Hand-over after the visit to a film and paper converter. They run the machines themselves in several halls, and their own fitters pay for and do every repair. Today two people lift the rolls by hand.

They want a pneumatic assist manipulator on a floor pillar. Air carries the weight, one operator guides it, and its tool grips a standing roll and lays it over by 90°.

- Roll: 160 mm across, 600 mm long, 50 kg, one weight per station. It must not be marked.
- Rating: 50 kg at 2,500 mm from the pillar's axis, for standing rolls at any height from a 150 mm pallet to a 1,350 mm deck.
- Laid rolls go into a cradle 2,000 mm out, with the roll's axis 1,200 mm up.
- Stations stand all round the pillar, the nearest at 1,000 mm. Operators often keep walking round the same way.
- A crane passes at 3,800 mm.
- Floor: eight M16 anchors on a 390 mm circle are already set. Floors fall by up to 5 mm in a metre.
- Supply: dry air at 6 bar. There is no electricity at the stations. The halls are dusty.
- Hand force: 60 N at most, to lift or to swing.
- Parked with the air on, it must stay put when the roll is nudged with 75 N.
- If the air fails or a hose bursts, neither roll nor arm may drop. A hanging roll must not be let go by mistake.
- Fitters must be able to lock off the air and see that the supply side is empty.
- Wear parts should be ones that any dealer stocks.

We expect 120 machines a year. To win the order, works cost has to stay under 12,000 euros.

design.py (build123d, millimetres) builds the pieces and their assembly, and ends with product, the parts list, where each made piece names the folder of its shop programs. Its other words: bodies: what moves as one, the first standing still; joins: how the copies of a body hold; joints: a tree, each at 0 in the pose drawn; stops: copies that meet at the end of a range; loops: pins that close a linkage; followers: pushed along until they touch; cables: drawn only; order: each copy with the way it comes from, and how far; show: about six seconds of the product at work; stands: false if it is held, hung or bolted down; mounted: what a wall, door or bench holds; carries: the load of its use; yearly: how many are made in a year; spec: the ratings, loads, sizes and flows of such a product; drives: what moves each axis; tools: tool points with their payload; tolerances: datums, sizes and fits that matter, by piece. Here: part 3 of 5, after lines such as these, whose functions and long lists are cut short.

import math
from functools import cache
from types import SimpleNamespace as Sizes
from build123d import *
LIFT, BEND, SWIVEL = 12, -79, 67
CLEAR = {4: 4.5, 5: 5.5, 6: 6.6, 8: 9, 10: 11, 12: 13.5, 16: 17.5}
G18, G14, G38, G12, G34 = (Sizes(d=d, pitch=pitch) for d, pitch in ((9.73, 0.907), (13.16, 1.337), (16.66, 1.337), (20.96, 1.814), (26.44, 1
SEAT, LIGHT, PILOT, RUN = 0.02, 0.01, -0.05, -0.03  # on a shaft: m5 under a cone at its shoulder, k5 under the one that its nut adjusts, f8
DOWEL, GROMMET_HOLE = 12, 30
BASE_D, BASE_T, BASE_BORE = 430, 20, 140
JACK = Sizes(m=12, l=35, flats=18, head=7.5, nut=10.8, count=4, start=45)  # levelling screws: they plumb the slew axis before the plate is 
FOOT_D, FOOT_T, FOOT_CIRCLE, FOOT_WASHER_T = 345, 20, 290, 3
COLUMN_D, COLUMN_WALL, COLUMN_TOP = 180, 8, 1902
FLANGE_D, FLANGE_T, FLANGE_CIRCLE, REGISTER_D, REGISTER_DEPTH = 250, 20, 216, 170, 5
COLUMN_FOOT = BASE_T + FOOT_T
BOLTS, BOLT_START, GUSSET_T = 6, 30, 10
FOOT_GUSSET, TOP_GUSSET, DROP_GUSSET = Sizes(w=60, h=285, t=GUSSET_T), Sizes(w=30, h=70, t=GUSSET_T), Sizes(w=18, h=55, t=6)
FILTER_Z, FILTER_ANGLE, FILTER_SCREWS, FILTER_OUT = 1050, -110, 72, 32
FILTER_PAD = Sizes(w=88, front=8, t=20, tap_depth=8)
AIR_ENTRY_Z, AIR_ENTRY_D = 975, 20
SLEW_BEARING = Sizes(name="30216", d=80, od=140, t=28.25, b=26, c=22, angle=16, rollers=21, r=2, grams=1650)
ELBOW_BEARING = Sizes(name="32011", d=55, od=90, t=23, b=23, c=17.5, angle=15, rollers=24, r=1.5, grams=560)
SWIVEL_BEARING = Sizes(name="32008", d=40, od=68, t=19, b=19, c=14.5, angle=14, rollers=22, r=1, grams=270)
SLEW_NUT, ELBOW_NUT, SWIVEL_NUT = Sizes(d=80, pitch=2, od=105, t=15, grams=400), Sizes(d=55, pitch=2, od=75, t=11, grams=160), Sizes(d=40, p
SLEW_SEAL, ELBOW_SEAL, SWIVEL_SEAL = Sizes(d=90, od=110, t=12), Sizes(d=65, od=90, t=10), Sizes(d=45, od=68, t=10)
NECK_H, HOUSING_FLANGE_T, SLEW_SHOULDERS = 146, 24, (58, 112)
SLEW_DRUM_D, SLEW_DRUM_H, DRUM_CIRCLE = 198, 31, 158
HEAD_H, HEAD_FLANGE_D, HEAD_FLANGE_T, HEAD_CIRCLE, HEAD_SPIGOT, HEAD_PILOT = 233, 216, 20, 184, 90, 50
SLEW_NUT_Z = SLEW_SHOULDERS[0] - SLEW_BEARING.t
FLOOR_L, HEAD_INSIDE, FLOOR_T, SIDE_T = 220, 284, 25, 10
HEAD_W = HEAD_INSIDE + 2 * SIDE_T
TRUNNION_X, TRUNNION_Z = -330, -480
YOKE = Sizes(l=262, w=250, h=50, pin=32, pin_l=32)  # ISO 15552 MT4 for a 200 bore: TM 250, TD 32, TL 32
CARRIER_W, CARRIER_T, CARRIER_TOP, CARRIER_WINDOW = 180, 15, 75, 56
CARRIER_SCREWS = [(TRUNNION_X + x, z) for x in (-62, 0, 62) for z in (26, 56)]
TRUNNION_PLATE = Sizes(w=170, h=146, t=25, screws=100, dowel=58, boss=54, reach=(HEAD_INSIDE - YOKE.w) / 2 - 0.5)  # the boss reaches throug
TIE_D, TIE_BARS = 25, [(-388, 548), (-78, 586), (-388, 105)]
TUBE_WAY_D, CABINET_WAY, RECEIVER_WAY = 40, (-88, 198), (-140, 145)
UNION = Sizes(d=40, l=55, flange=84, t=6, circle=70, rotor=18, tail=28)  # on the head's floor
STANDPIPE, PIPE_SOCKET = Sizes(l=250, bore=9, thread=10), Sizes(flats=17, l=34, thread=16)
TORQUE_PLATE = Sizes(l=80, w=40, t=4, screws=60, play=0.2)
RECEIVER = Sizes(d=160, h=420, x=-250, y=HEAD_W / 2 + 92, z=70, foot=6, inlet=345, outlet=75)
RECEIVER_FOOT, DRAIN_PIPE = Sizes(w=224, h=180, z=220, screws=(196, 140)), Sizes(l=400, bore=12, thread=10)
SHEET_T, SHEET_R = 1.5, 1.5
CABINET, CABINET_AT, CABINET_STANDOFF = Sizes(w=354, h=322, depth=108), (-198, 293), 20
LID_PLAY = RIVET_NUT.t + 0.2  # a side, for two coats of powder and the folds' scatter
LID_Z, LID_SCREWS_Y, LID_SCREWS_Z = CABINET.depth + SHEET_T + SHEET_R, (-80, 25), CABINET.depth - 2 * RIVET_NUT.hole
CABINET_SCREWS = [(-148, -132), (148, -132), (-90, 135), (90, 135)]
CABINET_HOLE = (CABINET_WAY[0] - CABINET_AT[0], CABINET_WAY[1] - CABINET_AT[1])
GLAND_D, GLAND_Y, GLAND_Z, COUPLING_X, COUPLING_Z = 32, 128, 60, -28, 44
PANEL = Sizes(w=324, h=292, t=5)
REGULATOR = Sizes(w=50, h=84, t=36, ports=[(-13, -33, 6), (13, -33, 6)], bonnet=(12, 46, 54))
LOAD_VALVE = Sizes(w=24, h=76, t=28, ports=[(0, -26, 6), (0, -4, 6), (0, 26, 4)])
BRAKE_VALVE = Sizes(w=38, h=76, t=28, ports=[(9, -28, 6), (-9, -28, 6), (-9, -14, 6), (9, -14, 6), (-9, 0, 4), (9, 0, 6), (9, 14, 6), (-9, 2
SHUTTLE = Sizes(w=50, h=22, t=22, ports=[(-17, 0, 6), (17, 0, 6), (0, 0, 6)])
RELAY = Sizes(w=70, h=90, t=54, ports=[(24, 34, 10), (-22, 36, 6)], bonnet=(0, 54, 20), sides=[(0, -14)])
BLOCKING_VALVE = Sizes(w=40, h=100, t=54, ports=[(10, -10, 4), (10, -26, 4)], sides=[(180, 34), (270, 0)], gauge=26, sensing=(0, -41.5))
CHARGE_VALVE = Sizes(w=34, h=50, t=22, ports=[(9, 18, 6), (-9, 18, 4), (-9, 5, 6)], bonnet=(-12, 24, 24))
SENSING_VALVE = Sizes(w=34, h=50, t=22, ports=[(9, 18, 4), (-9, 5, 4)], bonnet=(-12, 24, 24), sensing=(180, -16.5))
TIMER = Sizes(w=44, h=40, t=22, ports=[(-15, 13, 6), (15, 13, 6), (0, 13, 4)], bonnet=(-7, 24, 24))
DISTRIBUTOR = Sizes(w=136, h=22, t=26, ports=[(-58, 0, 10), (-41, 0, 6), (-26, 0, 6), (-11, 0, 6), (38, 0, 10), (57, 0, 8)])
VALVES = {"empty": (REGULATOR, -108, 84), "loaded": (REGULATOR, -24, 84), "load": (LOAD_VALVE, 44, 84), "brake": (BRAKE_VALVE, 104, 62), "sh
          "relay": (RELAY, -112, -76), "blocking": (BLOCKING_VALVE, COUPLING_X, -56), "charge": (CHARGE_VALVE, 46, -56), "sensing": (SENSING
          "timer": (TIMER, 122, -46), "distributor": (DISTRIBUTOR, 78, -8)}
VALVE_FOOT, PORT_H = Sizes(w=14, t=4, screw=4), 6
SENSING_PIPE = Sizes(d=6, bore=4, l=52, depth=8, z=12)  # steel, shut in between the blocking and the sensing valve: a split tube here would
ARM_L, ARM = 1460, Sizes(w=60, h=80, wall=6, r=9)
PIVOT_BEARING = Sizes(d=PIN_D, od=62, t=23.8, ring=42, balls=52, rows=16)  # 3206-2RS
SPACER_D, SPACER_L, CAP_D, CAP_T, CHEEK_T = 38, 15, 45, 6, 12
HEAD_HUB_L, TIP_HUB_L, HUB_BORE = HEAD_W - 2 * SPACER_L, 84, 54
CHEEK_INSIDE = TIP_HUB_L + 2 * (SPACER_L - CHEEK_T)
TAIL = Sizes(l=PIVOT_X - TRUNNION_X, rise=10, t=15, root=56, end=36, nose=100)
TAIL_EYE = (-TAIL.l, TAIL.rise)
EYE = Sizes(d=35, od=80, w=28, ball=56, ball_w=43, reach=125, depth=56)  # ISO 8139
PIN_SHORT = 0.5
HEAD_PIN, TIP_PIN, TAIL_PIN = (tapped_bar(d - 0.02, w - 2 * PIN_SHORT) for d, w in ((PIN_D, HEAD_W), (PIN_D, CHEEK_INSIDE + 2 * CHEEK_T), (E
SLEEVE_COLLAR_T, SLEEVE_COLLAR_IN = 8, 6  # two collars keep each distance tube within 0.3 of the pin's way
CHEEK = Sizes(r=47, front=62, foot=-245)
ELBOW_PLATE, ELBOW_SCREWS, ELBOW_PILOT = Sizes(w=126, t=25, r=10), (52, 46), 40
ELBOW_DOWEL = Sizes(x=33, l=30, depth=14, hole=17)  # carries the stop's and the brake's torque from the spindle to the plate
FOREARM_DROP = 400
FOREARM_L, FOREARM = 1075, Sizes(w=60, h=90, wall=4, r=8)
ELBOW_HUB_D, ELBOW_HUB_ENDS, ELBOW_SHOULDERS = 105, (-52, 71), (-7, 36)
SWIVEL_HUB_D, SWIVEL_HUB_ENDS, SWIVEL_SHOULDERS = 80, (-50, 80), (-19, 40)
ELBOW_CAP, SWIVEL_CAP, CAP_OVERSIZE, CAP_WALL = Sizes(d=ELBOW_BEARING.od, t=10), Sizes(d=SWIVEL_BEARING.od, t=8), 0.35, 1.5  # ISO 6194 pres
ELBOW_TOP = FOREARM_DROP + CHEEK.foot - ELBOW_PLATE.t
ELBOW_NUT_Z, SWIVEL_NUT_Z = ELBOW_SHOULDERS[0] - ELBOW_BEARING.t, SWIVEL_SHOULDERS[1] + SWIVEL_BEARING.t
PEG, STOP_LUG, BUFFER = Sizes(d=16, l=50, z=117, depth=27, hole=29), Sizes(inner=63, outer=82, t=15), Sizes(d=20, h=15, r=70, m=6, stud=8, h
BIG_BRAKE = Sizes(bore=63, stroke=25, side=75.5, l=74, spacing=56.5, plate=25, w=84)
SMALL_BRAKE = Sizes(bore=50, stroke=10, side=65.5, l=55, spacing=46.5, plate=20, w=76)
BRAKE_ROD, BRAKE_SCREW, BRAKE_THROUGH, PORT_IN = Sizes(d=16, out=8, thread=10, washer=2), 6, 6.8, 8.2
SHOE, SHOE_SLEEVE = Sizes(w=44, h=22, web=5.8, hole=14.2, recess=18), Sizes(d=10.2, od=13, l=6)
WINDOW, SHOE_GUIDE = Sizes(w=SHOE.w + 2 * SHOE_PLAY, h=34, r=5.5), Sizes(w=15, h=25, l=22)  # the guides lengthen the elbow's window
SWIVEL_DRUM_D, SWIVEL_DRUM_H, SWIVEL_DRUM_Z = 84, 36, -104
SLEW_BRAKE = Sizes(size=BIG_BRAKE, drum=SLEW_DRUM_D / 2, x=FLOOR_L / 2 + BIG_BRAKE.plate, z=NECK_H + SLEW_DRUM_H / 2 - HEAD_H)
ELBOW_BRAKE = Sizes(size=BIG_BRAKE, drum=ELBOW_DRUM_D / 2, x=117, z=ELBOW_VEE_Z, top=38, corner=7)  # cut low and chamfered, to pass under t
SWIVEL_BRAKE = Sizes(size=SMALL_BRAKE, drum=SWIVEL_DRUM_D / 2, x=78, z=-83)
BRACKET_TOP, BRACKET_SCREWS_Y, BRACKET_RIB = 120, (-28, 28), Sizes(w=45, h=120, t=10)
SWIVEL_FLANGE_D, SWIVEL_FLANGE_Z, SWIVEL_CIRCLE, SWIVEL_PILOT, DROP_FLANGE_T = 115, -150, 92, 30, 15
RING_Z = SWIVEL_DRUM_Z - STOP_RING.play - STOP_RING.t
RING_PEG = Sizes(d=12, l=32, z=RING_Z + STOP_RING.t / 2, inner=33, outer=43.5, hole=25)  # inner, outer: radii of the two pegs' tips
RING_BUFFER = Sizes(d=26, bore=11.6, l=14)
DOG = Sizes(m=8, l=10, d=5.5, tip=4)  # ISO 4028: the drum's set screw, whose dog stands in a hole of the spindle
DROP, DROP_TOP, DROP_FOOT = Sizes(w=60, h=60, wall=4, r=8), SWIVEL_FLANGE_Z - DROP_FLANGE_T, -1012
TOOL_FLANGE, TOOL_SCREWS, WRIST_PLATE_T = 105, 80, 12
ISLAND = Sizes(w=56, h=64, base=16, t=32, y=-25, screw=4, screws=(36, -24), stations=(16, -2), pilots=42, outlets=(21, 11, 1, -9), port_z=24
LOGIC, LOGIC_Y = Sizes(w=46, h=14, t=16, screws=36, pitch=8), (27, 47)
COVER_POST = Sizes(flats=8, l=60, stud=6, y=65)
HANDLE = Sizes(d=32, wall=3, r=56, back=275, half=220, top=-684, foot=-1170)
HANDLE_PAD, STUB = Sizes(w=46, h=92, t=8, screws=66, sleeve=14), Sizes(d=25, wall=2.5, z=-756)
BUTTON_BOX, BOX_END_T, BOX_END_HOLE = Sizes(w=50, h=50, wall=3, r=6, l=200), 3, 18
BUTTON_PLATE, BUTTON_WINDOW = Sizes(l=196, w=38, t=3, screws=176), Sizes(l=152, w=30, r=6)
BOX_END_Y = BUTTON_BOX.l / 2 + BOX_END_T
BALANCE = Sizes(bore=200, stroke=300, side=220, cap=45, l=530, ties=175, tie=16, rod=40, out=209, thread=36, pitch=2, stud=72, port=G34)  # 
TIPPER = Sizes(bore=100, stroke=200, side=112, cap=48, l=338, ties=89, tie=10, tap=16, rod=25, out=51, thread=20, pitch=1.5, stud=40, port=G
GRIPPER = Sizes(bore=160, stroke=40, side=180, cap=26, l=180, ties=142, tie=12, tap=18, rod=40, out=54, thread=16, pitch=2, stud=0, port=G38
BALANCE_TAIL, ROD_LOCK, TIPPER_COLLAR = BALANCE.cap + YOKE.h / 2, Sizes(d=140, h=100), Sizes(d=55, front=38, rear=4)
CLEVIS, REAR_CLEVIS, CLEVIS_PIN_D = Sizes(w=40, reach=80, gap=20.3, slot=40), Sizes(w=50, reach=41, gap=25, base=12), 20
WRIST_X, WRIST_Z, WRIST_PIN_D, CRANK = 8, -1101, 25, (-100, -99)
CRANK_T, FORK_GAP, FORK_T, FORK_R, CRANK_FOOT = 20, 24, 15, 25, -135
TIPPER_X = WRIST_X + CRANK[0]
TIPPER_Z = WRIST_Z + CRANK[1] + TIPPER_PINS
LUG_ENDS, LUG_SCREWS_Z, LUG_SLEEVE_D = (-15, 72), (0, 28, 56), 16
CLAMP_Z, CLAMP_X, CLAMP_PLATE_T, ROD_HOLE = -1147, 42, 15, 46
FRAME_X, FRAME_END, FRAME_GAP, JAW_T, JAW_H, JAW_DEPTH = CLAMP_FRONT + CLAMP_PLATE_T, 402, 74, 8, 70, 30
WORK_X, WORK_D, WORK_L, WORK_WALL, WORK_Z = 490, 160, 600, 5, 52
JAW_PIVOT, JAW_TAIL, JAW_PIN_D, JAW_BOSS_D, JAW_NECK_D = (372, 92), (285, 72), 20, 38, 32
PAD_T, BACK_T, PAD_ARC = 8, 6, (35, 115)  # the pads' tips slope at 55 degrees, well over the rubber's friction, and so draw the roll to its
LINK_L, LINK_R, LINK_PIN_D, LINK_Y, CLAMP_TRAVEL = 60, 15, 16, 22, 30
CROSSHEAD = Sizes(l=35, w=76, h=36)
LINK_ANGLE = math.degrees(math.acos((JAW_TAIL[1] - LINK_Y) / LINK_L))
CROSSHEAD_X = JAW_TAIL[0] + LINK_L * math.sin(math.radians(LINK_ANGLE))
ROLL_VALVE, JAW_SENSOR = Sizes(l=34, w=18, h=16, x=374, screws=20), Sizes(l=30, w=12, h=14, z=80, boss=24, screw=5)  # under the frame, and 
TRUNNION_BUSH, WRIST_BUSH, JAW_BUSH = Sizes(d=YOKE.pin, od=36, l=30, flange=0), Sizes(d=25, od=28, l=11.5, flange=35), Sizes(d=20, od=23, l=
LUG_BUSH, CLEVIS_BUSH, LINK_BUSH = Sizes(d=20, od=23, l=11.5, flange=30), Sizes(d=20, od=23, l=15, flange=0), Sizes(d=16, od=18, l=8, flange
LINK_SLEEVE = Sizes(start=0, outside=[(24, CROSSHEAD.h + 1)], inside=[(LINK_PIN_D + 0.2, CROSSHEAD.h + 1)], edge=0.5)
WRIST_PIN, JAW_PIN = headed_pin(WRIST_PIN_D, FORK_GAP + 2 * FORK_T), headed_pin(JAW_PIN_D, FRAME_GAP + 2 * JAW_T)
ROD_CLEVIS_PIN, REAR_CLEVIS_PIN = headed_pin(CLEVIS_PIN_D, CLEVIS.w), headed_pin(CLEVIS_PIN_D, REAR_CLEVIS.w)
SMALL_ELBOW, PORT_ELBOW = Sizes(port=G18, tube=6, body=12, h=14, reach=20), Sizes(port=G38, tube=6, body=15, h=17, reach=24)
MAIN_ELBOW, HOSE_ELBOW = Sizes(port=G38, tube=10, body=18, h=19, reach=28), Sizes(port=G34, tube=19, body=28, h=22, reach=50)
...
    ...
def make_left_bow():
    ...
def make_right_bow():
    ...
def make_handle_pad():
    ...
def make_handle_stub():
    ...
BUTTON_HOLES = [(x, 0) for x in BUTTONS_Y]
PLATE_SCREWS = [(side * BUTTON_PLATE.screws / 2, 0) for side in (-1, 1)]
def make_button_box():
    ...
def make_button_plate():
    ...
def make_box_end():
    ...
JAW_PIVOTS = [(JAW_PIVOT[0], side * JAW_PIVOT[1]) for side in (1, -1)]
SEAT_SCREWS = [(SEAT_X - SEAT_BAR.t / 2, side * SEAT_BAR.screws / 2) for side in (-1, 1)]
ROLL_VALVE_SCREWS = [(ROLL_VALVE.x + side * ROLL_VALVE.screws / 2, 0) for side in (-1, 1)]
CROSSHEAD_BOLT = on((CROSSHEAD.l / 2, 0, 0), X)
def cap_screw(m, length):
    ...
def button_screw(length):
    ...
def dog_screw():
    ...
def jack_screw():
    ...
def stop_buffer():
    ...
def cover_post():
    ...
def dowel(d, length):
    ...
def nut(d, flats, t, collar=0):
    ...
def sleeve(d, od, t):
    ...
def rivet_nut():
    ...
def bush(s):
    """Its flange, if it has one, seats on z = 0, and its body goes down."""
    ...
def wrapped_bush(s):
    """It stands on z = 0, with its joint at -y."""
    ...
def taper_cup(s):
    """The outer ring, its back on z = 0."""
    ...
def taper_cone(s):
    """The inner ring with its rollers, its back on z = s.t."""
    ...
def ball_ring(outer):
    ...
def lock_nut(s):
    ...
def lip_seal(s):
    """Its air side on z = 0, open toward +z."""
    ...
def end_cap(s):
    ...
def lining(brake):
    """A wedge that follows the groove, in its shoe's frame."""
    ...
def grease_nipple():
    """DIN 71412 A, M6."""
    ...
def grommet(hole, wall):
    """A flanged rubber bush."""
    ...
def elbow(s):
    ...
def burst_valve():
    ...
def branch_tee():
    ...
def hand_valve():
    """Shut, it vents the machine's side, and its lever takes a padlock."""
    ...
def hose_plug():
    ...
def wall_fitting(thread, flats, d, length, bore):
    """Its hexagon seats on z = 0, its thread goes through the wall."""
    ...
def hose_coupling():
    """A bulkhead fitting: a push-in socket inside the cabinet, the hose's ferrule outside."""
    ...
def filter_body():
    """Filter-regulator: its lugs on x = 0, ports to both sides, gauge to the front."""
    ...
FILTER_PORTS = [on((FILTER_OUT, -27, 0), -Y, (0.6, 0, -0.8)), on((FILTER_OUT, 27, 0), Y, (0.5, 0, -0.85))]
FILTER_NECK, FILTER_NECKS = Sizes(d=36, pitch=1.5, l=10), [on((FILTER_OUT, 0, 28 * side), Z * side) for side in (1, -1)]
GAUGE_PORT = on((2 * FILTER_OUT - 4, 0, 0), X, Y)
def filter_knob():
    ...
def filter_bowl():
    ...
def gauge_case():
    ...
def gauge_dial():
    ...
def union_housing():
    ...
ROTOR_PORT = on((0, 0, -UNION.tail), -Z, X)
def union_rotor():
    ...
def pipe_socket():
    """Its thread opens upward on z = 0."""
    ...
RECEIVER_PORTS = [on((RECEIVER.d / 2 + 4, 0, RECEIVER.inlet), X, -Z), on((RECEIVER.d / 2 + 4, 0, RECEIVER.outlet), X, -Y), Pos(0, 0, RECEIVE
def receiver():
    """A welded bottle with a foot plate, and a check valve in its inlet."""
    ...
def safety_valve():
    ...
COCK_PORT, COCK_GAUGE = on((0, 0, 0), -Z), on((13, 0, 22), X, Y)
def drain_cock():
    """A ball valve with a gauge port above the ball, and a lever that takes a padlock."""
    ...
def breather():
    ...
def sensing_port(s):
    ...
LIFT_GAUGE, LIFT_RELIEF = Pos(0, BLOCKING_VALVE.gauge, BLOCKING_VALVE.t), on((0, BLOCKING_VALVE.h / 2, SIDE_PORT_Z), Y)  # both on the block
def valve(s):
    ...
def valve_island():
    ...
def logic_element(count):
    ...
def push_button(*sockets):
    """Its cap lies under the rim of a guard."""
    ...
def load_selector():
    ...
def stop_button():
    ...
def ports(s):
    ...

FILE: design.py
def cylinder_frame(s):
    """Both end caps with their tie rods."""
    with BuildPart() as frame:
        for z in (0, s.l - s.cap):
            with BuildSketch(Plane.XY.offset(z)):
                RectangleRounded(s.side, s.side, 0.07 * s.side)
            extrude(amount=s.cap)
        with Locations(*grid(s.ties, s.ties)):
            Cylinder(0.6 * s.tie if s is not TIPPER else 4, s.l, align=UP)
        if s is BALANCE:
            with Locations((0, 0, s.l)):
                Cylinder(ROD_LOCK.d / 2, ROD_LOCK.h, align=UP)
            sunk([LOCK_PORT], G18.d, PORT_DEPTH)
            for x, y in grid(s.ties, s.ties):
                with BuildSketch(Plane.XY.offset(-16)), Locations((x, y)):
                    RegularPolygon(12, 6, major_radius=False)
                extrude(amount=16)
        else:
            sunk([on((x, y, z), Z if z else -Z) for x, y in grid(s.ties, s.ties) for z in (0, s.l)], s.tie, s.tap)
        if s is TIPPER:
            Cylinder(TIPPER_COLLAR.d / 2, TIPPER_COLLAR.rear, align=DOWN)
            with Locations((0, 0, s.l)):
                Cylinder(TIPPER_COLLAR.d / 2, TIPPER_COLLAR.front, align=UP)
        with Locations((0, 0, s.l - s.cap)):
            Cylinder(s.rod / 2 + 0.05, s.l, align=UP, mode=Mode.SUBTRACT)
        sunk(ports(s), s.port.d, PORT_DEPTH)
        sunk(ports(s), 8, s.side / 2 - s.bore / 3 + 4)
        sunk([on((-s.bore / 3, 0, s.cap), Z), on((-s.bore / 3, 0, s.l - s.cap), -Z)], 7, s.cap / 2)
    return frame.part


LOCK_PORT = on((ROD_LOCK.d / 2, 0, BALANCE.l + ROD_LOCK.h / 2), X, Z)


def cylinder_barrel(s):
    with BuildPart() as barrel:
        with BuildSketch(Plane.XY.offset(s.cap)):
            Circle(s.bore / 2 + (3.5 if s is TIPPER else 5))
            if s is TIPPER:
                with Locations(*grid(s.ties, s.ties)):
                    Circle(8.5)
                    Circle(4.2, mode=Mode.SUBTRACT)
            Circle(s.bore / 2, mode=Mode.SUBTRACT)
        extrude(amount=s.l - 2 * s.cap)
    return barrel.part


def cylinder_rod(s):
    """The rod's shoulder on z = 0, its piston below."""
    length = s.out + s.l - s.cap - 0.1
    with BuildPart() as rod:
        Cylinder(s.rod / 2, length, align=DOWN)
        with Locations((0, 0, -length)):
            Cylinder(s.bore / 2 - 0.05, s.l - 2 * s.cap - s.stroke - 0.15, align=UP)
        with Locations((s.rod - 2, 0, 0), (2 - s.rod, 0, 0)):
            Box(s.rod, s.rod, 14, align=DOWN, mode=Mode.SUBTRACT)  # spanner flats
        if s.stud:
            Cylinder(s.thread / 2, s.stud, align=UP)
        else:
            sunk([Pos()], s.thread, 30)
    return rod.part


def trunnion_yoke():
    with BuildPart() as yoke:
        with BuildSketch():
            RectangleRounded(YOKE.l, YOKE.w, 12)
            Circle(BALANCE.bore / 2 + 5, mode=Mode.SUBTRACT)
        extrude(amount=YOKE.h / 2, both=True)
        holes(grid(BALANCE.ties, BALANCE.ties), 1.2 * BALANCE.tie)
        with Locations(on((0, YOKE.w / 2, 0), Y), on((0, -YOKE.w / 2, 0), -Y)):
            Cylinder((YOKE.pin + RUN) / 2, YOKE.pin_l, align=UP)
        chamfer([e for e in yoke.edges().filter_by(GeomType.CIRCLE) if abs(e.center().Y) > YOKE.w / 2 + 1], 1)
    return yoke.part


def rod_eye():
    """The eye on the origin, with its pin along y; the shank points down."""
    with BuildPart() as eye:
        with Locations(on((0, 0, 0), Y)):
            Cylinder(EYE.od / 2, EYE.w)
        with Locations((0, 0, -20)):
            Box(50, EYE.w - 2, 30, align=DOWN)
        with Locations((0, 0, -EYE.reach)):
            Cylinder(23, EYE.reach - 46, align=UP)
            Cylinder(29, 25, align=UP)
        Sphere(EYE.ball / 2 + 0.03, mode=Mode.SUBTRACT)
        sunk([on((0, 0, -EYE.reach), -Z)], BALANCE.thread, EYE.depth)
    return eye.part


def rod_eye_ball():
    with BuildPart() as ball:
        Sphere(EYE.ball / 2)
        Cylinder(EYE.ball / 2 + 1, EYE.ball_w, mode=Mode.INTERSECT)
        Cylinder(20, EYE.ball_w)
        holes([(0, 0)], EYE.d)
    return ball.part


def rod_clevis():
    """ISO 8140; its pin on the origin along y, the rod above."""
    with BuildPart() as fork:
        extrude(Plane.XZ * tangent_hull((0, 0, 22), (20, 50, 0), (-20, 50, 0)), amount=CLEVIS.w / 2, both=True)
        Cylinder(17, CLEVIS.reach, align=UP)
        with Locations((0, 0, CLEVIS.slot)):
            Box(60, CLEVIS.gap, 80, align=DOWN, mode=Mode.SUBTRACT)
        sunk([on((0, CLEVIS.w / 2, 0), Y)], CLEVIS_PIN_D, CLEVIS.w)
        sunk([Pos(0, 0, CLEVIS.reach)], TIPPER.thread, 34)
    return fork.part


def rear_clevis():
    """ISO 15552 AB6; its pin on the origin along y, the cylinder below."""
    base = REAR_CLEVIS.base - REAR_CLEVIS.reach
    with BuildPart() as fork:
        extrude(Plane.XZ * tangent_hull((0, 0, 22), (-30, base, 0), (30, base, 0)), amount=REAR_CLEVIS.w / 2, both=True)
        Box(70, REAR_CLEVIS.gap, 2 * REAR_CLEVIS.reach, mode=Mode.SUBTRACT)
        with BuildSketch(Plane.XY.offset(base)):
            RectangleRounded(TIPPER.side, TIPPER.side, 7)
        extrude(amount=-REAR_CLEVIS.base)
        sunk([on((0, REAR_CLEVIS.w / 2, 0), Y)], CLEVIS_PIN_D, REAR_CLEVIS.w)
        holes(grid(TIPPER.ties, TIPPER.ties), CLEAR[10])
        sunk([on((0, 0, -REAR_CLEVIS.reach), -Z)], TIPPER_COLLAR.d + 0.2, TIPPER_COLLAR.rear + 1)
    return fork.part


def brake_ports(s):
    """On, at the rear, and off."""
    return [on((0, s.side / 2, z), Y, X) for z in (PORT_IN - s.l, -PORT_IN)]


def compact_body(s):
    """Its front face on z = 0, its ports toward +y."""
    with BuildPart() as body:
        with BuildSketch():
            RectangleRounded(s.side, s.side, 0.1 * s.side)
        extrude(amount=-s.l)
        with Locations((s.side / 2, 0, -s.l / 2), (-s.side / 2, 0, -s.l / 2), (0, -s.side / 2, -s.l / 2)):
            Box(5.2, 5.2, s.l - 4 * PORT_IN, mode=Mode.SUBTRACT)  # sensor grooves
        holes(grid(s.spacing, s.spacing), BRAKE_THROUGH)
        sunk([Pos()], BRAKE_ROD.d + 0.1, 2 * PORT_IN)
        sunk([Pos(0, 0, -2 * PORT_IN)], s.bore, s.l - 4 * PORT_IN)
        sunk(brake_ports(s), G18.d, 7.5)
        sunk(brake_ports(s), 4, s.side / 2 - s.bore / 3 + 2)
        sunk([Pos(0, s.bore / 3, 2 * PORT_IN - s.l), on((0, s.bore / 3, -2 * PORT_IN), -Z)], 5, PORT_IN + 2.5)
    return body.part


def compact_rod(s):
    with BuildPart() as rod:
        with Locations((0, 0, 2 * PORT_IN - s.l + 0.05)):
            Cylinder(BRAKE_ROD.d / 2, s.l + BRAKE_ROD.out - 2 * PORT_IN - 0.05, align=UP)
            Cylinder(s.bore / 2 - 0.05, s.l - 4 * PORT_IN - s.stroke - 0.1, align=UP)
        sunk([Pos(0, 0, BRAKE_ROD.out)], BRAKE_ROD.thread, 16)
    return rod.part



def upright(y):
    """Stands a flat piece up, its y along z, its thickness reaching from y toward the viewer."""
    return Pos(0, y, 0) * Rot(90, 0, 0)


def both_sides(frame, points, half):
    """Places on the two outer faces of a fork: the near one, then the far one, for each point (x, z)."""
    return [frame * on((x, side * half, z), Y * side) for x, z in points for side in (-1, 1)]


def flat(frame, points, z, out=Z):
    return [frame * on((x, y, z), out) for x, y in points]


def raised(places, z):
    return [at * Pos(0, 0, z) for at in places]


FLIP = Rot(180, 0, 0)
SLEW = Pos(0, 0, COLUMN_TOP)
HEAD = SLEW * Pos(0, 0, HEAD_H)
FILTER = Rot(0, 0, FILTER_ANGLE) * Pos(COLUMN_D / 2 + FILTER_PAD.front, 0, FILTER_Z)
UNION_AT = HEAD * Pos(0, 0, FLOOR_T)
UPPER, LOWER = (HEAD * Pos(x, 0, z) * Rot(0, -LIFT, 0) for x, z in PIVOTS)
ELBOW = Pos((UPPER * Pos(ARM_L, 0, 0)).position)
SPINDLE = ELBOW * Pos(0, 0, -FOREARM_DROP)
FORE = SPINDLE * Rot(0, 0, BEND)
TIP = FORE * Pos(FOREARM_L, 0, 0)
TOOL = TIP * Rot(0, 0, SWIVEL)
WRIST = TOOL * Pos(WRIST_X, 0, WRIST_Z)
CRANK_PIN, REAR_PIN = WRIST * Pos(CRANK[0], 0, CRANK[1]), TOOL * Pos(TIPPER_X, 0, TIPPER_Z)
CLAMP = TOOL * Pos(0, 0, CLAMP_Z)
WORK = CLAMP * Pos(WORK_X, 0, WORK_Z)
BOX = HEAD * Pos(CABINET_AT[0], 0, CABINET_AT[1]) * upright(-HEAD_W / 2 - CABINET_STANDOFF)
PANEL_TOP = BOX * Pos(0, 0, SHEET_T + PANEL.t)
TANK = HEAD * Pos(RECEIVER.x, RECEIVER.y, RECEIVER.z)
TRUNNION = HEAD * Pos(TRUNNION_X, 0, TRUNNION_Z)
EYE_DX, EYE_DZ = TAIL_END[0] - TRUNNION_X, TAIL_END[1] - TRUNNION_Z
YOKE_AT = TRUNNION * Rot(0, math.degrees(math.atan2(EYE_DX, EYE_DZ)), 0)
EYE_AT = YOKE_AT * Pos(0, 0, math.hypot(EYE_DX, EYE_DZ))
BALANCE_AT, BALANCE_ROD = YOKE_AT * Pos(0, 0, -BALANCE_TAIL), EYE_AT * Pos(0, 0, -EYE.reach - BALANCE.thread / 2)
BALANCE_OUT = (BALANCE_ROD.position - BALANCE_AT.position).length - BALANCE.l - BALANCE.out
TIPPER_AT = REAR_PIN * on((0, 0, -REAR_CLEVIS.reach), -Z, X)
TIPPER_ROD = TIPPER_AT * Pos(0, 0, TIPPER.l + TIPPER.out + TIPPER.stroke)
GRIPPER_AT = CLAMP * on((CLAMP_X + CLAMP_PLATE_T, 0, 0), X, Y)
GRIPPER_ROD = CLAMP * on((CROSSHEAD_X - CROSSHEAD.l / 2, 0, 0), X, Y)
CROSSHEAD_AT = CLAMP * Pos(CROSSHEAD_X, 0, 0)
JAWS = [CLAMP, CLAMP * FLIP]
BRAKES = [HEAD * on((SLEW_BRAKE.x, 0, SLEW_BRAKE.z), -X, -Y), FORE * on((ELBOW_BRAKE.x, 0, ELBOW_BRAKE.z), -X, -Y), TIP * on((-SWIVEL_BRAKE.x, 0, SWIVEL_BRAKE.z), X, Y)]
SHOES = raised(BRAKES, BRAKE_ROD.out + BRAKE_ROD.washer)
BIG_BRAKES_AT, SMALL_BRAKE_AT = [BRAKES[0], BRAKES[1] * Rot(0, 0, 90)], BRAKES[2] * Rot(0, 0, 180)
SWIVEL_DRUM_AT = TOOL * Pos(0, 0, SWIVEL_DRUM_Z) * DRUM_TURN
STOP_LUG_AT = FORE * Pos(0, 0, PEG.z - STOP_LUG.t / 2)
RING_AT = TOOL * RING_TURN * Pos(0, 0, RING_Z)
VALVE_BOX_AT = TOOL * ISLAND_FRAME
ISLAND_AT, OR_AT, AND_AT = (VALVE_BOX_AT * Pos(0, y) for y in (ISLAND.y, *LOGIC_Y))
COVER_AT = VALVE_BOX_AT * Pos(0, 0, COVER_POST.l + SHEET_T) * Rot(0, 180, 0)
ROLL_VALVE_AT = CLAMP * FLIP * Pos(0, 0, FRAME_GAP / 2 + JAW_T)
JAW_SENSOR_AT = GRIPPER_AT * Rot(0, 0, 225) * Pos(GRIPPER.ties / math.sqrt(2), 0, JAW_SENSOR.z) * FLIP
STANDPIPE_AT = UNION_AT * ROTOR_PORT * Pos(0, 0, -STANDPIPE.thread)
PIPE_SOCKET_AT = UNION_AT * Pos(0, 0, STANDPIPE.thread - UNION.tail - STANDPIPE.l + PIPE_SOCKET.thread)
TORQUE_PLATE_AT = SLEW * Pos(0, 0, -REGISTER_DEPTH)
DRAIN_PIPE_AT = TANK * RECEIVER_PORTS[3] * Pos(0, 0, -DRAIN_PIPE.thread)
COCK_AT = DRAIN_PIPE_AT * Pos(0, 0, DRAIN_PIPE.l - DRAIN_PIPE.thread)
BUTTON_BOXES = [TOOL * on((-HANDLE.back, 0, z), -X, Y) for z in (STUB.z, HANDLE.foot)]

# Copies that repeat

PIVOT_FRAMES = [(UPPER, 0, HEAD_HUB_L), (LOWER, 0, HEAD_HUB_L), (UPPER, ARM_L, TIP_HUB_L), (LOWER, ARM_L, TIP_HUB_L)]
PIVOT_BEARINGS = [at for frame, x, hub in PIVOT_FRAMES for at in both_sides(frame, [(x, 0)], hub / 2 - PIVOT_BEARING.t)]
SPACERS = raised(PIVOT_BEARINGS, PIVOT_BEARING.t)
SLEEVE_COLLARS = raised([at * FLIP for at in PIVOT_BEARINGS], SLEEVE_COLLAR_IN)
PIN_CAPS = both_sides(HEAD, PIVOTS, HEAD_W / 2) + both_sides(ELBOW, CHEEK_PINS, CHEEK_INSIDE / 2 + CHEEK_T) + both_sides(UPPER, [TAIL_EYE], ARM.w / 2 + TAIL.t)
SLEW_BEARINGS = [SLEW * Pos(0, 0, SLEW_SHOULDERS[1]), SLEW * Pos(0, 0, SLEW_SHOULDERS[0]) * FLIP]
ELBOW_BEARINGS = [FORE * Pos(0, 0, ELBOW_SHOULDERS[1]), FORE * Pos(0, 0, ELBOW_SHOULDERS[0]) * FLIP]
SWIVEL_BEARINGS = [TIP * Pos(0, 0, SWIVEL_SHOULDERS[1]), TIP * Pos(0, 0, SWIVEL_SHOULDERS[0]) * FLIP]
GUSSET_TURNS = [Rot(0, 0, 360 * k / BOLTS) for k in range(BOLTS)]
DROP_GUSSET_TURNS = [TOOL * Rot(0, 0, turn) for turn in (-90, 0, 90)]
NECK_GUSSET_TURNS = [TOOL * Rot(0, 0, turn) for turn in (-90, 0, 90, 180)]
DROP_GUSSETS = [turn * Pos(DROP.w / 2, 0, DROP_FOOT) for turn in DROP_GUSSET_TURNS] + [turn * Pos(DROP.w / 2, 0, DROP_TOP) * FLIP for turn in NECK_GUSSET_TURNS]
TRUNNION_PLATES = [TRUNNION * Rot(0, 0, turn) * upright(-HEAD_INSIDE / 2) for turn in (0, 180)]
SIDE_DOWEL_PLACES = both_sides(HEAD, SIDE_DOWELS, HEAD_W / 2 - 24)
TRUNNION_DOWELS = [at * Pos(0, TRUNNION_PLATE.dowel, TRUNNION_PLATE.t - 36) for at in TRUNNION_PLATES]
LID_PLACES = [BOX * on((side * CABINET.w / 2, y, LID_SCREWS_Z), X * side) for side in (-1, 1) for y in LID_SCREWS_Y]
GLANDS = [BOX * on((CABINET.w / 2, GLAND_Y, GLAND_Z), X, Y), LOWER * ARM_GLAND]
COUPLING = BOX * on((COUPLING_X, -CABINET.h / 2, COUPLING_Z), -Y, X)

GROMMETS = [LOWER * ARM_EXIT, FORE * FOREARM_ENTRY, FORE * FOREARM_EXIT]
HEAD_GROMMETS = [HEAD * on((x, side * HEAD_W / 2, z), Y * side) for (x, z), side in ((CABINET_WAY, -1), (RECEIVER_WAY, 1))]
COLUMN_GROMMET = Pos(0, 0, COLUMN_FOOT) * AIR_ENTRY
NIPPLES = [SLEW * SLEW_NIPPLE, FORE * ELBOW_NIPPLE]
PEG_AT = SPINDLE * PEG_HOLE * Pos(0, 0, -PEG.depth)
RING_PEGS = [TIP * on((RING_PEG.l - RING_PEG.inner, 0, RING_PEG.z), -X), TIP * on((-RING_PEG.outer - RING_PEG.l, 0, RING_PEG.z), X)]
RING_BUFFER_AT = TIP * on((SMALL_BRAKE.plate - SWIVEL_BRAKE.x, 0, RING_PEG.z), X)
BUFFERS = [STOP_LUG_AT * at for at in BUFFER_SEATS]
SHOE_GUIDES = [BRAKES[1] * Pos(side * (WINDOW.w + SHOE_GUIDE.w) / 2, 0, BIG_BRAKE.plate) for side in (-1, 1)]
VALVE_AT = {name: PANEL_TOP * Pos(x, y, 0) for name, (_, x, y) in VALVES.items()}
GAUGES = [FILTER * GAUGE_PORT, COCK_AT * COCK_GAUGE, VALVE_AT["blocking"] * LIFT_GAUGE]
BUTTON_PLATES = raised(BUTTON_BOXES, BUTTON_BOX.h / 2)
BUTTONS = dict(zip(("grip", "release", "tip down", "tip up", "stop", "brakes", "load", "enable"), (at for plate in BUTTON_PLATES for at in flat(plate, BUTTON_HOLES, BUTTON_PLATE.t))))
PUSH_BUTTONS = [BUTTONS[name] for name in ("grip", "release", "tip down", "tip up", "enable")]
BOX_ENDS = [box * on((side * BUTTON_BOX.l / 2, 0, 0), X * side, Y) for box in BUTTON_BOXES for side in (-1, 1)]
STUBS = [TOOL * Pos(-HANDLE.back, side * BOX_END_Y, STUB.z) * on((0, 0, 0), Z, Y * side) for side in (-1, 1)]
LINKS = [jaw * Pos(CROSSHEAD_X, LINK_Y, z) * Rot(0, 0, 90 + LINK_ANGLE) for jaw in JAWS for z in (-LINK_SLEEVE.outside[0][1] / 2 - JAW_T, LINK_SLEEVE.outside[0][1] / 2)]
JAW_BUSHES = [jaw * on((*JAW_PIVOT, side * JAW_H / 2), Z * side) for jaw in JAWS for side in (-1, 1)]
PAD_PLACES = [jaw * Pos(WORK_X, 0, 0) * Rot(0, 0, PAD_ARC[0]) for jaw in JAWS]
JAW_PINS = flat(CLAMP, JAW_PIVOTS, JAW_PIN.grip / 2, -Z)
WRIST_PIN_AT, ROD_PIN_AT, REAR_PIN_AT = (at * on((0, -s.grip / 2, 0), Y) for at, s in ((WRIST, WRIST_PIN), (CRANK_PIN, ROD_CLEVIS_PIN), (REAR_PIN, REAR_CLEVIS_PIN)))
SMALL_CLIPS = [at * Pos(0, 0, s.grip + 0.15) for at, s in ((JAW_PINS[0], JAW_PIN), (JAW_PINS[1], JAW_PIN), (ROD_PIN_AT, ROD_CLEVIS_PIN), (REAR_PIN_AT, REAR_CLEVIS_PIN))]
HAND_VALVE_AT = FILTER * FILTER_PORTS[0]
MAIN_ELBOWS = [FILTER * FILTER_PORTS[1], UNION_AT * Pos(0, 0, UNION.l) * Rot(0, 0, 150), *(TANK * at for at in RECEIVER_PORTS[:2])]
SLEW_ELBOWS, SWIVEL_ELBOWS = ([frame * at for at in brake_ports(s)] for frame, s in ((BRAKES[0], BIG_BRAKE), (SMALL_BRAKE_AT, SMALL_BRAKE)))
SMALL_ELBOWS = [SLEW_ELBOWS[0], BALANCE_AT * LOCK_PORT, SWIVEL_ELBOWS[0], SLEW_ELBOWS[1], SWIVEL_ELBOWS[1]]
TEES = [BIG_BRAKES_AT[1] * at * Rot(0, 0, -65) for at in brake_ports(BIG_BRAKE)]
TIPPER_ELBOWS = [TIPPER_AT * ports(TIPPER)[0], TIPPER_AT * ports(TIPPER)[1] * Rot(0, 0, 180)]
CLAMP_ELBOWS = [GRIPPER_AT * ports(GRIPPER)[0], GRIPPER_AT * ports(GRIPPER)[1] * Rot(0, 0, 180)]
LUG_BUSHES = both_sides(REAR_PIN, [(0, 0)], CRANK_T / 2)
BURST_VALVE_AT, BREATHER_AT = BALANCE_AT * ports(BALANCE)[1] * Rot(0, 0, 180), BALANCE_AT * ports(BALANCE)[0]
HOSE_ELBOW_AT = BURST_VALVE_AT * Pos(0, 0, BURST_VALVE_L)
PLUG_AT = Pos(20, 520, 0) * Rot(0, 0, 65)

# Socket screws: thread, length, places
SCREWS = {
    "Foot screw": (16, 40, flat(Pos(), bolt_circle(FOOT_CIRCLE), COLUMN_FOOT + FOOT_WASHER_T)),
    "Filter screw": (6, 10, [FILTER * on((4, y, 0), X) for y in (-FILTER_SCREWS / 2, FILTER_SCREWS / 2)]),
    "Union screw": (6, 16, flat(UNION_AT, UNION_SCREWS, UNION.t)),
    "Torque screw": (6, 16, flat(TORQUE_PLATE_AT, TORQUE_SCREWS, TORQUE_PLATE.t)),
    "Housing screw": (12, 40, flat(SLEW, bolt_circle(FLANGE_CIRCLE), HOUSING_FLANGE_T)),
    "Drum screw": (8, 45, flat(SLEW, bolt_circle(DRUM_CIRCLE), NECK_H + SLEW_DRUM_H)),
    "Floor screw": (12, 40, flat(HEAD, bolt_circle(HEAD_CIRCLE, start=0), -HEAD_FLANGE_T, -Z)),
    "Side screw": (12, 30, both_sides(HEAD, [p for p in SIDE_SCREWS if p not in CARRIER_SCREWS], HEAD_W / 2)),
    "Carrier screw": (12, 25, both_sides(HEAD, CARRIER_SCREWS, HEAD_W / 2)),
    "Trunnion screw": (12, 40, [at * Pos(x, y, TRUNNION_PLATE.t) for x, y in TRUNNION_SCREWS for at in TRUNNION_PLATES]),
    "Bracket screw": (12, 40, flat(BRAKES[0], BRACKET_SCREWS, 0, -Z)),
    "Receiver screw": (10, 16, [HEAD * on((x, HEAD_W / 2 + RECEIVER.foot, z), Y) for x, z in RECEIVER_SCREWS]),
    "Cabinet screw": (8, 35, flat(PANEL_TOP, CABINET_SCREWS, 0)),
    "Valve screw": (VALVE_FOOT.screw, 8, flat(PANEL_TOP, PANEL_TAPS, VALVE_FOOT.t)),
    "Cap screw": (12, 25, raised(PIN_CAPS, CAP_T)),
    "Elbow screw": (12, 45, flat(ELBOW, grid(*ELBOW_SCREWS), CHEEK.foot)),
    "Big brake screw": (BRAKE_SCREW, 90, [p for at in BRAKES[:2] for p in flat(at, grid(BIG_BRAKE.spacing, BIG_BRAKE.spacing), -BIG_BRAKE.l, -Z)]),
    "Small brake screw": (BRAKE_SCREW, 65, flat(BRAKES[2], grid(SMALL_BRAKE.spacing, SMALL_BRAKE.spacing), -SMALL_BRAKE.l, -Z)),
    "Shoe screw": (BRAKE_ROD.thread, 20, raised(SHOES, SHOE_SLEEVE.l)),
    "Swivel screw": (8, 30, flat(TOOL, SWIVEL_SCREWS, SWIVEL_FLANGE_Z + DROP_FLANGE_T)),
    "Handle bolt": (8, 90, raised([TOOL * at for at in HANDLE_BOLTS], HANDLE_PAD.t)),
    "Lug bolt": (10, 80, [TOOL * at for at in LUG_BOLTS]),
    "Island screw": (ISLAND.screw, 20, raised([TOOL * at for at in ISLAND_TAPS], ISLAND.base)),
    "Roll valve screw": (4, 20, flat(ROLL_VALVE_AT, ROLL_VALVE_SCREWS, ROLL_VALVE.h)),
    "Wrist screw": (10, 25, flat(TOOL, grid(TOOL_SCREWS, TOOL_SCREWS), DROP_FOOT)),
    "Clevis screw": (10, 25, flat(TIPPER_AT, grid(TIPPER.ties, TIPPER.ties), -REAR_CLEVIS.base, -Z)),
    "Clamp screw": (12, 30, flat(GRIPPER_AT, grid(GRIPPER.ties, GRIPPER.ties), -CLAMP_PLATE_T, -Z) + flat(GRIPPER_AT, grid(GRIPPER.ties, GRIPPER.ties), GRIPPER.l + CLAMP_PLATE_T)),
    "Crosshead bolt": (16, 60, [CROSSHEAD_AT * CROSSHEAD_BOLT]),
    "Seat screw": (6, 20, [CLAMP * on((x, y, side * JAW_PIN.grip / 2), Z * side) for x, y in SEAT_SCREWS for side in (-1, 1)]),
}
LID_SCREWS = raised(LID_PLACES, SHEET_T + LID_PLAY)
COVER_SCREWS = [*raised([TOOL * at for at in POST_TAPS], COVER_POST.l + SHEET_T), *(at for plate in BUTTON_PLATES for at in flat(plate, PLATE_SCREWS, BUTTON_PLATE.t))]


def copies(shape, places):
    return [at * shape for at in places]


def screws(name):
    m, length, places = SCREWS[name]
    return copies(cap_screw(m, length), places)


if __name__ == "__main__":
    assembly = Compound(children=[
        Pos(0, 0, 0) * make_base_plate(),  # Base plate-1
        *copies(jack_screw(), flat(Pos(), JACKS, JACK.l)),  # Jack screw
        *copies(nut(JACK.m, JACK.flats, JACK.nut), flat(Pos(), JACKS, BASE_T)),  # Jack nut
        Pos(0, 0, BASE_T) * make_foot_flange(),  # Foot flange-1
        Pos(0, 0, COLUMN_FOOT) * make_column_tube(),  # Column tube-1
        Pos(0, 0, COLUMN_TOP - FLANGE_T) * make_top_flange(),  # Top flange-1
        *copies(make_foot_gusset(), [turn * Pos(COLUMN_D / 2, 0, COLUMN_FOOT) * upright(GUSSET_T / 2) for turn in GUSSET_TURNS]),  # Foot gusset
        *copies(make_top_gusset(), [turn * Pos(COLUMN_D / 2, 0, COLUMN_TOP - FLANGE_T) * FLIP * upright(GUSSET_T / 2) for turn in GUSSET_TURNS]),  # Top gusset
        *copies(sleeve(17, 30, FOOT_WASHER_T), flat(Pos(), bolt_circle(FOOT_CIRCLE), COLUMN_FOOT)),  # Foot washer
        *screws("Foot screw"),  # Foot screw
        FILTER * Pos(-FILTER_PAD.front, 0, -FILTER_PAD.t / 2) * make_filter_pad(),  # Filter pad-1
        FILTER * filter_body(),  # Filter body-1
        FILTER * FILTER_NECKS[0] * filter_knob(),  # Filter knob-1
        FILTER * FILTER_NECKS[1] * filter_bowl(),  # Filter bowl-1
        *screws("Filter screw"),  # Filter screw
        *copies(gauge_case(), GAUGES),  # Gauge case
        *copies(gauge_dial(), raised(GAUGES, 28)),  # Gauge dial
        HAND_VALVE_AT * hand_valve(),  # Hand valve-1
        PLUG_AT * hose_plug(),  # Supply plug-1
        COLUMN_GROMMET * grommet(AIR_ENTRY_D, COLUMN_WALL),  # Column grommet-1
        UNION_AT * union_housing(),  # Union housing-1
        UNION_AT * union_rotor(),  # Union rotor-1
        STANDPIPE_AT * sleeve(STANDPIPE.bore, G14.d, STANDPIPE.l),  # Standpipe-1
        PIPE_SOCKET_AT * pipe_socket(),  # Pipe socket-1
        TORQUE_PLATE_AT * make_torque_plate(),  # Torque plate-1
        *screws("Torque screw"),  # Torque screw
        *screws("Union screw"),  # Union screw
        SLEW * make_slew_housing(),  # Slew housing-1
        *screws("Housing screw"),  # Housing screw
        *copies(taper_cup(SLEW_BEARING), SLEW_BEARINGS),  # Slew bearing outer ring
        *copies(taper_cone(SLEW_BEARING), SLEW_BEARINGS),  # Slew bearing inner ring
        SLEW * Pos(0, 0, NECK_H) * make_slew_drum(),  # Slew drum-1
        SLEW * Pos(0, 0, NECK_H + SLEW_DRUM_H) * FLIP * lip_seal(SLEW_SEAL),  # Slew seal-1
        *screws("Drum screw"),  # Drum screw
        SLEW * make_slew_spindle(),  # Slew spindle-1
        SLEW * Pos(0, 0, SLEW_NUT_Z - SLEW_NUT.t) * lock_nut(SLEW_NUT),  # Slew nut-1
        *copies(grease_nipple(), NIPPLES),  # Grease nipple
        HEAD * Pos(0, 0, -HEAD_FLANGE_T) * make_head_flange(),  # Head flange-1
        HEAD * make_head_floor(),  # Head floor-1
        *screws("Floor screw"),  # Floor screw
        HEAD * upright(-HEAD_INSIDE / 2) * make_cabinet_side(),  # Cabinet side-1
        HEAD * upright(HEAD_W / 2) * make_receiver_side(),  # Receiver side-1
        *copies(make_tie_bar(), [HEAD * Pos(x, 0, z) * upright(HEAD_INSIDE / 2) for x, z in TIE_BARS]),  # Tie bar
        *copies(grommet(TUBE_WAY_D, SIDE_T), HEAD_GROMMETS),  # Head grommet
        *screws("Side screw"),  # Side screw
        *copies(dowel(DOWEL, 24), SIDE_DOWEL_PLACES),  # Side dowel
        *copies(make_carrier(), raised(TRUNNION_PLATES, -CARRIER_T)),  # Carrier
        *screws("Carrier screw"),  # Carrier screw
        *copies(make_trunnion_plate(), TRUNNION_PLATES),  # Trunnion plate
        *copies(wrapped_bush(TRUNNION_BUSH), raised(TRUNNION_PLATES, -TRUNNION_PLATE.reach)),  # Trunnion bush
        *copies(dowel(DOWEL, 36), TRUNNION_DOWELS),  # Trunnion dowel
        *screws("Trunnion screw"),  # Trunnion screw
        BALANCE_AT * cylinder_frame(BALANCE),  # Balance cylinder caps-1
        BALANCE_AT * cylinder_barrel(BALANCE),  # Balance cylinder barrel-1
        YOKE_AT * trunnion_yoke(),  # Balance cylinder trunnion-1
        BALANCE_ROD * cylinder_rod(BALANCE),  # Balance cylinder rod-1
        BALANCE_ROD * nut(BALANCE.thread, 55, BALANCE.thread / 2),  # Eye nut-1
        EYE_AT * rod_eye(),  # Rod eye-1
        EYE_AT * upright(0) * rod_eye_ball(),  # Rod eye ball-1
        BURST_VALVE_AT * burst_valve(),  # Burst valve-1
        HOSE_ELBOW_AT * elbow(HOSE_ELBOW),  # Hose elbow-1
        BREATHER_AT * breather(),  # Breather-1
        TANK * receiver(),  # Receiver-1
        TANK * RECEIVER_PORTS[2] * safety_valve(),  # Safety valve-1
        DRAIN_PIPE_AT * sleeve(DRAIN_PIPE.bore, G38.d, DRAIN_PIPE.l),  # Drain pipe-1
        COCK_AT * drain_cock(),  # Drain cock-1
        *screws("Receiver screw"),  # Receiver screw
        *copies(elbow(MAIN_ELBOW), MAIN_ELBOWS),  # Main elbow
        *copies(sleeve(8.4, 16, CABINET_STANDOFF), flat(BOX, CABINET_SCREWS, -CABINET_STANDOFF)),  # Cabinet spacer
        BOX * make_cabinet(),  # Cabinet-1
        BOX * Pos(0, 0, SHEET_T) * make_valve_panel(),  # Valve panel-1
        PANEL_TOP * Pos(*CABINET_HOLE) * grommet(TUBE_WAY_D, PANEL.t + SHEET_T),  # Panel grommet-1
        *screws("Cabinet screw"),  # Cabinet screw
        *copies(valve(REGULATOR), [VALVE_AT["empty"], VALVE_AT["loaded"]]),  # Balance regulator
        VALVE_AT["load"] * valve(LOAD_VALVE),  # Load valve-1
        VALVE_AT["brake"] * valve(BRAKE_VALVE),  # Brake valve-1
        VALVE_AT["shuttle"] * valve(SHUTTLE),  # Shuttle valve-1
        VALVE_AT["relay"] * valve(RELAY),  # Relay valve-1
        VALVE_AT["blocking"] * valve(BLOCKING_VALVE),  # Blocking valve-1
        VALVE_AT["blocking"] * LIFT_RELIEF * safety_valve(),  # Overload valve-1
        VALVE_AT["charge"] * valve(CHARGE_VALVE),  # Charge valve-1
        VALVE_AT["timer"] * valve(TIMER),  # Delay valve-1
        VALVE_AT["sensing"] * valve(SENSING_VALVE),  # Sensing valve-1
        VALVE_AT["blocking"] * sensing_port(BLOCKING_VALVE) * Pos(0, 0, 0.5 - SENSING_PIPE.depth) * sleeve(SENSING_PIPE.bore, SENSING_PIPE.d, SENSING_PIPE.l),  # Sensing pipe-1
        VALVE_AT["distributor"] * valve(DISTRIBUTOR),  # Distributor-1
        *screws("Valve screw"),  # Valve screw
        *copies(wall_fitting(GLAND_D, 40, 36, GLAND_L, 26.4), GLANDS),  # Conduit gland
        GLANDS[0] * Pos(0, 0, -SHEET_T - 6) * nut(GLAND_D, 40, 6),  # Gland nut-1
        COUPLING * hose_coupling(),  # Hose coupling-1
        COUPLING * Pos(0, 0, -SHEET_T - 6) * nut(G34.d, 32, 6),  # Coupling nut-1
        *copies(rivet_nut(), LID_PLACES),  # Rivet nut
        BOX * Pos(0, 0, LID_Z) * Rot(0, 180, 0) * make_cabinet_lid(),  # Cabinet lid-1
        *copies(button_screw(16), LID_SCREWS),  # Lid screw
        *copies(button_screw(10), COVER_SCREWS),  # Cover screw
        BRAKES[0] * make_slew_bracket(),  # Slew bracket-1
        HEAD * Pos(SLEW_BRAKE.x, 0, BRACKET_TOP - BRACKET_RIB.h - 5) * upright(BRACKET_RIB.t / 2) * make_bracket_rib(),  # Bracket rib-1
        *screws("Bracket screw"),  # Bracket screw
        *copies(compact_body(BIG_BRAKE), BIG_BRAKES_AT),  # Big brake body
        *copies(compact_rod(BIG_BRAKE), BIG_BRAKES_AT),  # Big brake rod
        SMALL_BRAKE_AT * compact_body(SMALL_BRAKE),  # Small brake body-1
        SMALL_BRAKE_AT * compact_rod(SMALL_BRAKE),  # Small brake rod-1
        SHOES[0] * make_slew_shoe(),  # Slew shoe-1
        SHOES[1] * make_elbow_shoe(),  # Elbow shoe-1
        SHOES[2] * make_swivel_shoe(),  # Swivel shoe-1
        SHOES[0] * lining(SLEW_BRAKE),  # Slew lining-1
        SHOES[1] * lining(ELBOW_BRAKE),  # Elbow lining-1
        SHOES[2] * lining(SWIVEL_BRAKE),  # Swivel lining-1
        *copies(sleeve(10.5, 20, BRAKE_ROD.washer), raised(SHOES, -BRAKE_ROD.washer)),  # Shoe washer
        *copies(sleeve(SHOE_SLEEVE.d, SHOE_SLEEVE.od, SHOE_SLEEVE.l), SHOES),  # Shoe sleeve
        *screws("Shoe screw"),  # Shoe screw
        *screws("Big brake screw"),  # Big brake screw
        *screws("Small brake screw"),  # Small brake screw
        *copies(elbow(SMALL_ELBOW), SMALL_ELBOWS),  # Small elbow
        *copies(branch_tee(), TEES),  # Branch tee
        UPPER * make_upper_arm(),  # Upper arm-1
        LOWER * make_lower_arm(),  # Lower arm-1
        *copies(make_head_hub(), [arm * upright(HEAD_HUB_L / 2) for arm in (UPPER, LOWER)]),  # Head hub
        *copies(make_tip_hub(), [arm * Pos(ARM_L, 0, 0) * upright(TIP_HUB_L / 2) for arm in (UPPER, LOWER)]),  # Tip hub
        *copies(make_tail_plate(), [UPPER * upright(y) for y in (-ARM.w / 2, ARM.w / 2 + TAIL.t)]),  # Tail plate
        *copies(ball_ring(outer=True), PIVOT_BEARINGS),  # Pivot bearing outer ring
        *copies(ball_ring(outer=False), PIVOT_BEARINGS),  # Pivot bearing inner ring
        *copies(make_head_sleeve(), [at * FLIP for at in PIVOT_BEARINGS[0:4:2]]),  # Head sleeve
        *copies(make_tip_sleeve(), [at * FLIP for at in PIVOT_BEARINGS[4:8:2]]),  # Tip sleeve
        *copies(make_sleeve_collar(), SLEEVE_COLLARS),  # Sleeve collar
        *copies(make_spacer_ring(), SPACERS),  # Spacer ring
        *copies(make_eye_spacer(), both_sides(UPPER, [TAIL_EYE], EYE.ball_w / 2)),  # Eye spacer
        *copies(make_head_pin(), [HEAD * Pos(x, 0, z) * upright(HEAD_W / 2 - PIN_SHORT) for x, z in PIVOTS]),  # Head pin
        *copies(make_tip_pin(), [ELBOW * Pos(x, 0, z) * upright(TIP_PIN.outside[0][1] / 2) for x, z in CHEEK_PINS]),  # Tip pin
        EYE_AT * upright(TAIL_PIN.outside[0][1] / 2) * make_tail_pin(),  # Tail pin-1
        *copies(make_pin_cap(), PIN_CAPS),  # Pin cap
        *screws("Cap screw"),  # Cap screw

        *copies(grommet(GROMMET_HOLE, ARM.wall), GROMMETS),  # Grommet
        *copies(make_cheek(), [ELBOW * upright(y) for y in (-CHEEK_INSIDE / 2, CHEEK_INSIDE / 2 + CHEEK_T)]),  # Cheek
        SPINDLE * Pos(0, 0, ELBOW_TOP) * make_elbow_plate(),  # Elbow plate-1
        SPINDLE * make_elbow_spindle(),  # Elbow spindle-1
        *screws("Elbow screw"),  # Elbow screw
        SPINDLE * ELBOW_DOWEL_HOLE * Pos(0, 0, -ELBOW_DOWEL.depth) * dowel(DOWEL, ELBOW_DOWEL.l),  # Elbow dowel-1
        PEG_AT * dowel(PEG.d, PEG.l),  # Stop peg-1
        FORE * make_forearm_tube(),  # Forearm tube-1
        FORE * make_elbow_hub(),  # Elbow hub-1
        TIP * make_swivel_hub(),  # Swivel hub-1
        STOP_LUG_AT * make_stop_lug(),  # Stop lug-1
        *copies(stop_buffer(), BUFFERS),  # Stop buffer
        BRAKES[1] * make_elbow_bracket(),  # Elbow bracket-1
        *copies(make_shoe_guide(), SHOE_GUIDES),  # Shoe guide
        BRAKES[2] * make_swivel_bracket(),  # Swivel bracket-1
        *copies(taper_cup(ELBOW_BEARING), ELBOW_BEARINGS),  # Elbow bearing outer ring
        *copies(taper_cone(ELBOW_BEARING), ELBOW_BEARINGS),  # Elbow bearing inner ring
        FORE * Pos(0, 0, ELBOW_HUB_ENDS[1] - ELBOW_SEAL.t) * lip_seal(ELBOW_SEAL),  # Elbow seal-1
        SPINDLE * Pos(0, 0, ELBOW_NUT_Z - ELBOW_NUT.t) * lock_nut(ELBOW_NUT),  # Elbow nut-1
        FORE * Pos(0, 0, ELBOW_HUB_ENDS[0]) * end_cap(ELBOW_CAP),  # Elbow cap-1
        *copies(taper_cup(SWIVEL_BEARING), SWIVEL_BEARINGS),  # Swivel bearing outer ring
        *copies(taper_cone(SWIVEL_BEARING), SWIVEL_BEARINGS),  # Swivel bearing inner ring
        TIP * Pos(0, 0, SWIVEL_HUB_ENDS[0]) * lip_seal(SWIVEL_SEAL),  # Swivel seal-1
        TOOL * Pos(0, 0, SWIVEL_NUT_Z + SWIVEL_NUT.t) * FLIP * lock_nut(SWIVEL_NUT),  # Swivel nut-1
        TIP * Pos(0, 0, SWIVEL_HUB_ENDS[1]) * FLIP * end_cap(SWIVEL_CAP),  # Swivel cap-1
        TOOL * make_swivel_spindle(),  # Swivel spindle-1
        RING_AT * make_stop_ring(),  # Stop ring-1
        *copies(dowel(RING_PEG.d, RING_PEG.l), RING_PEGS),  # Ring peg
        RING_BUFFER_AT * sleeve(RING_BUFFER.bore, RING_BUFFER.d, RING_BUFFER.l),  # Ring buffer-1
        SWIVEL_DRUM_AT * make_swivel_drum(),  # Swivel drum-1
        TOOL * DOG_HOLE * Pos(0, 0, DOG.l - DOG.tip) * dog_screw(),  # Drum set screw-1
        *screws("Swivel screw"),  # Swivel screw
        TOOL * Pos(0, 0, DROP_TOP) * make_swivel_flange(),  # Swivel flange-1
        TOOL * make_drop_tube(),  # Drop tube-1
        TOOL * Pos(0, 0, DROP_FOOT - DROP_FLANGE_T) * make_tool_flange(),  # Tool flange-1
        *copies(make_drop_gusset(), [at * upright(DROP_GUSSET.t / 2) for at in DROP_GUSSETS]),  # Drop gusset
        ISLAND_AT * valve_island(),  # Valve island-1
        OR_AT * logic_element(4),  # Or valve-1
        AND_AT * logic_element(3),  # And valve-1
        *copies(cover_post(), [TOOL * at for at in POST_TAPS]),  # Cover post
        *screws("Island screw"),  # Island screw
        COVER_AT * make_valve_cover(),  # Valve cover-1
        TOOL * make_left_bow(),  # Left bow-1
        TOOL * make_right_bow(),  # Right bow-1
        *copies(make_handle_pad(), [TOOL * Pos(0, 0, HANDLE.top) * upright(y) for y in (-DROP.w / 2, DROP.w / 2 + HANDLE_PAD.t)]),  # Handle pad
        *copies(make_handle_stub(), STUBS),  # Handle stub
        *copies(make_button_box(), BUTTON_BOXES),  # Button box
        *copies(make_box_end(), BOX_ENDS),  # Box end
        *copies(make_button_plate(), BUTTON_PLATES),  # Button plate
        *copies(push_button(0, 2, 3), PUSH_BUTTONS),  # Button valve
        BUTTONS["brakes"] * push_button(2, 3),  # Brake button-1
        BUTTONS["load"] * load_selector(),  # Load selector-1
        BUTTONS["stop"] * stop_button(),  # Stop button-1
        *copies(sleeve(8.4, HANDLE_PAD.sleeve - 0.1, DROP.w - DROP.wall), [TOOL * at * FLIP for at in HANDLE_BOLTS]),  # Handle sleeve
        *screws("Handle bolt"),  # Handle bolt
        *copies(nut(8, 13, 6.8, 2.4), [TOOL * at * Pos(0, 0, -DROP.w - HANDLE_PAD.t) * FLIP for at in HANDLE_BOLTS]),  # Handle nut
        REAR_PIN * upright(CRANK_T / 2) * make_cylinder_lug(),  # Cylinder lug-1
        *copies(sleeve(10.5, LUG_SLEEVE_D - 0.1, DROP.w - DROP.wall), [TOOL * at * FLIP for at in LUG_BOLTS]),  # Lug sleeve
        *screws("Lug bolt"),  # Lug bolt
        *copies(bush(LUG_BUSH), LUG_BUSHES),  # Lug bush
        CRANK_PIN * upright(CLEVIS_BUSH.l / 2) * wrapped_bush(CLEVIS_BUSH),  # Clevis bush-1
        TIPPER_AT * cylinder_frame(TIPPER),  # Turnover cylinder caps-1
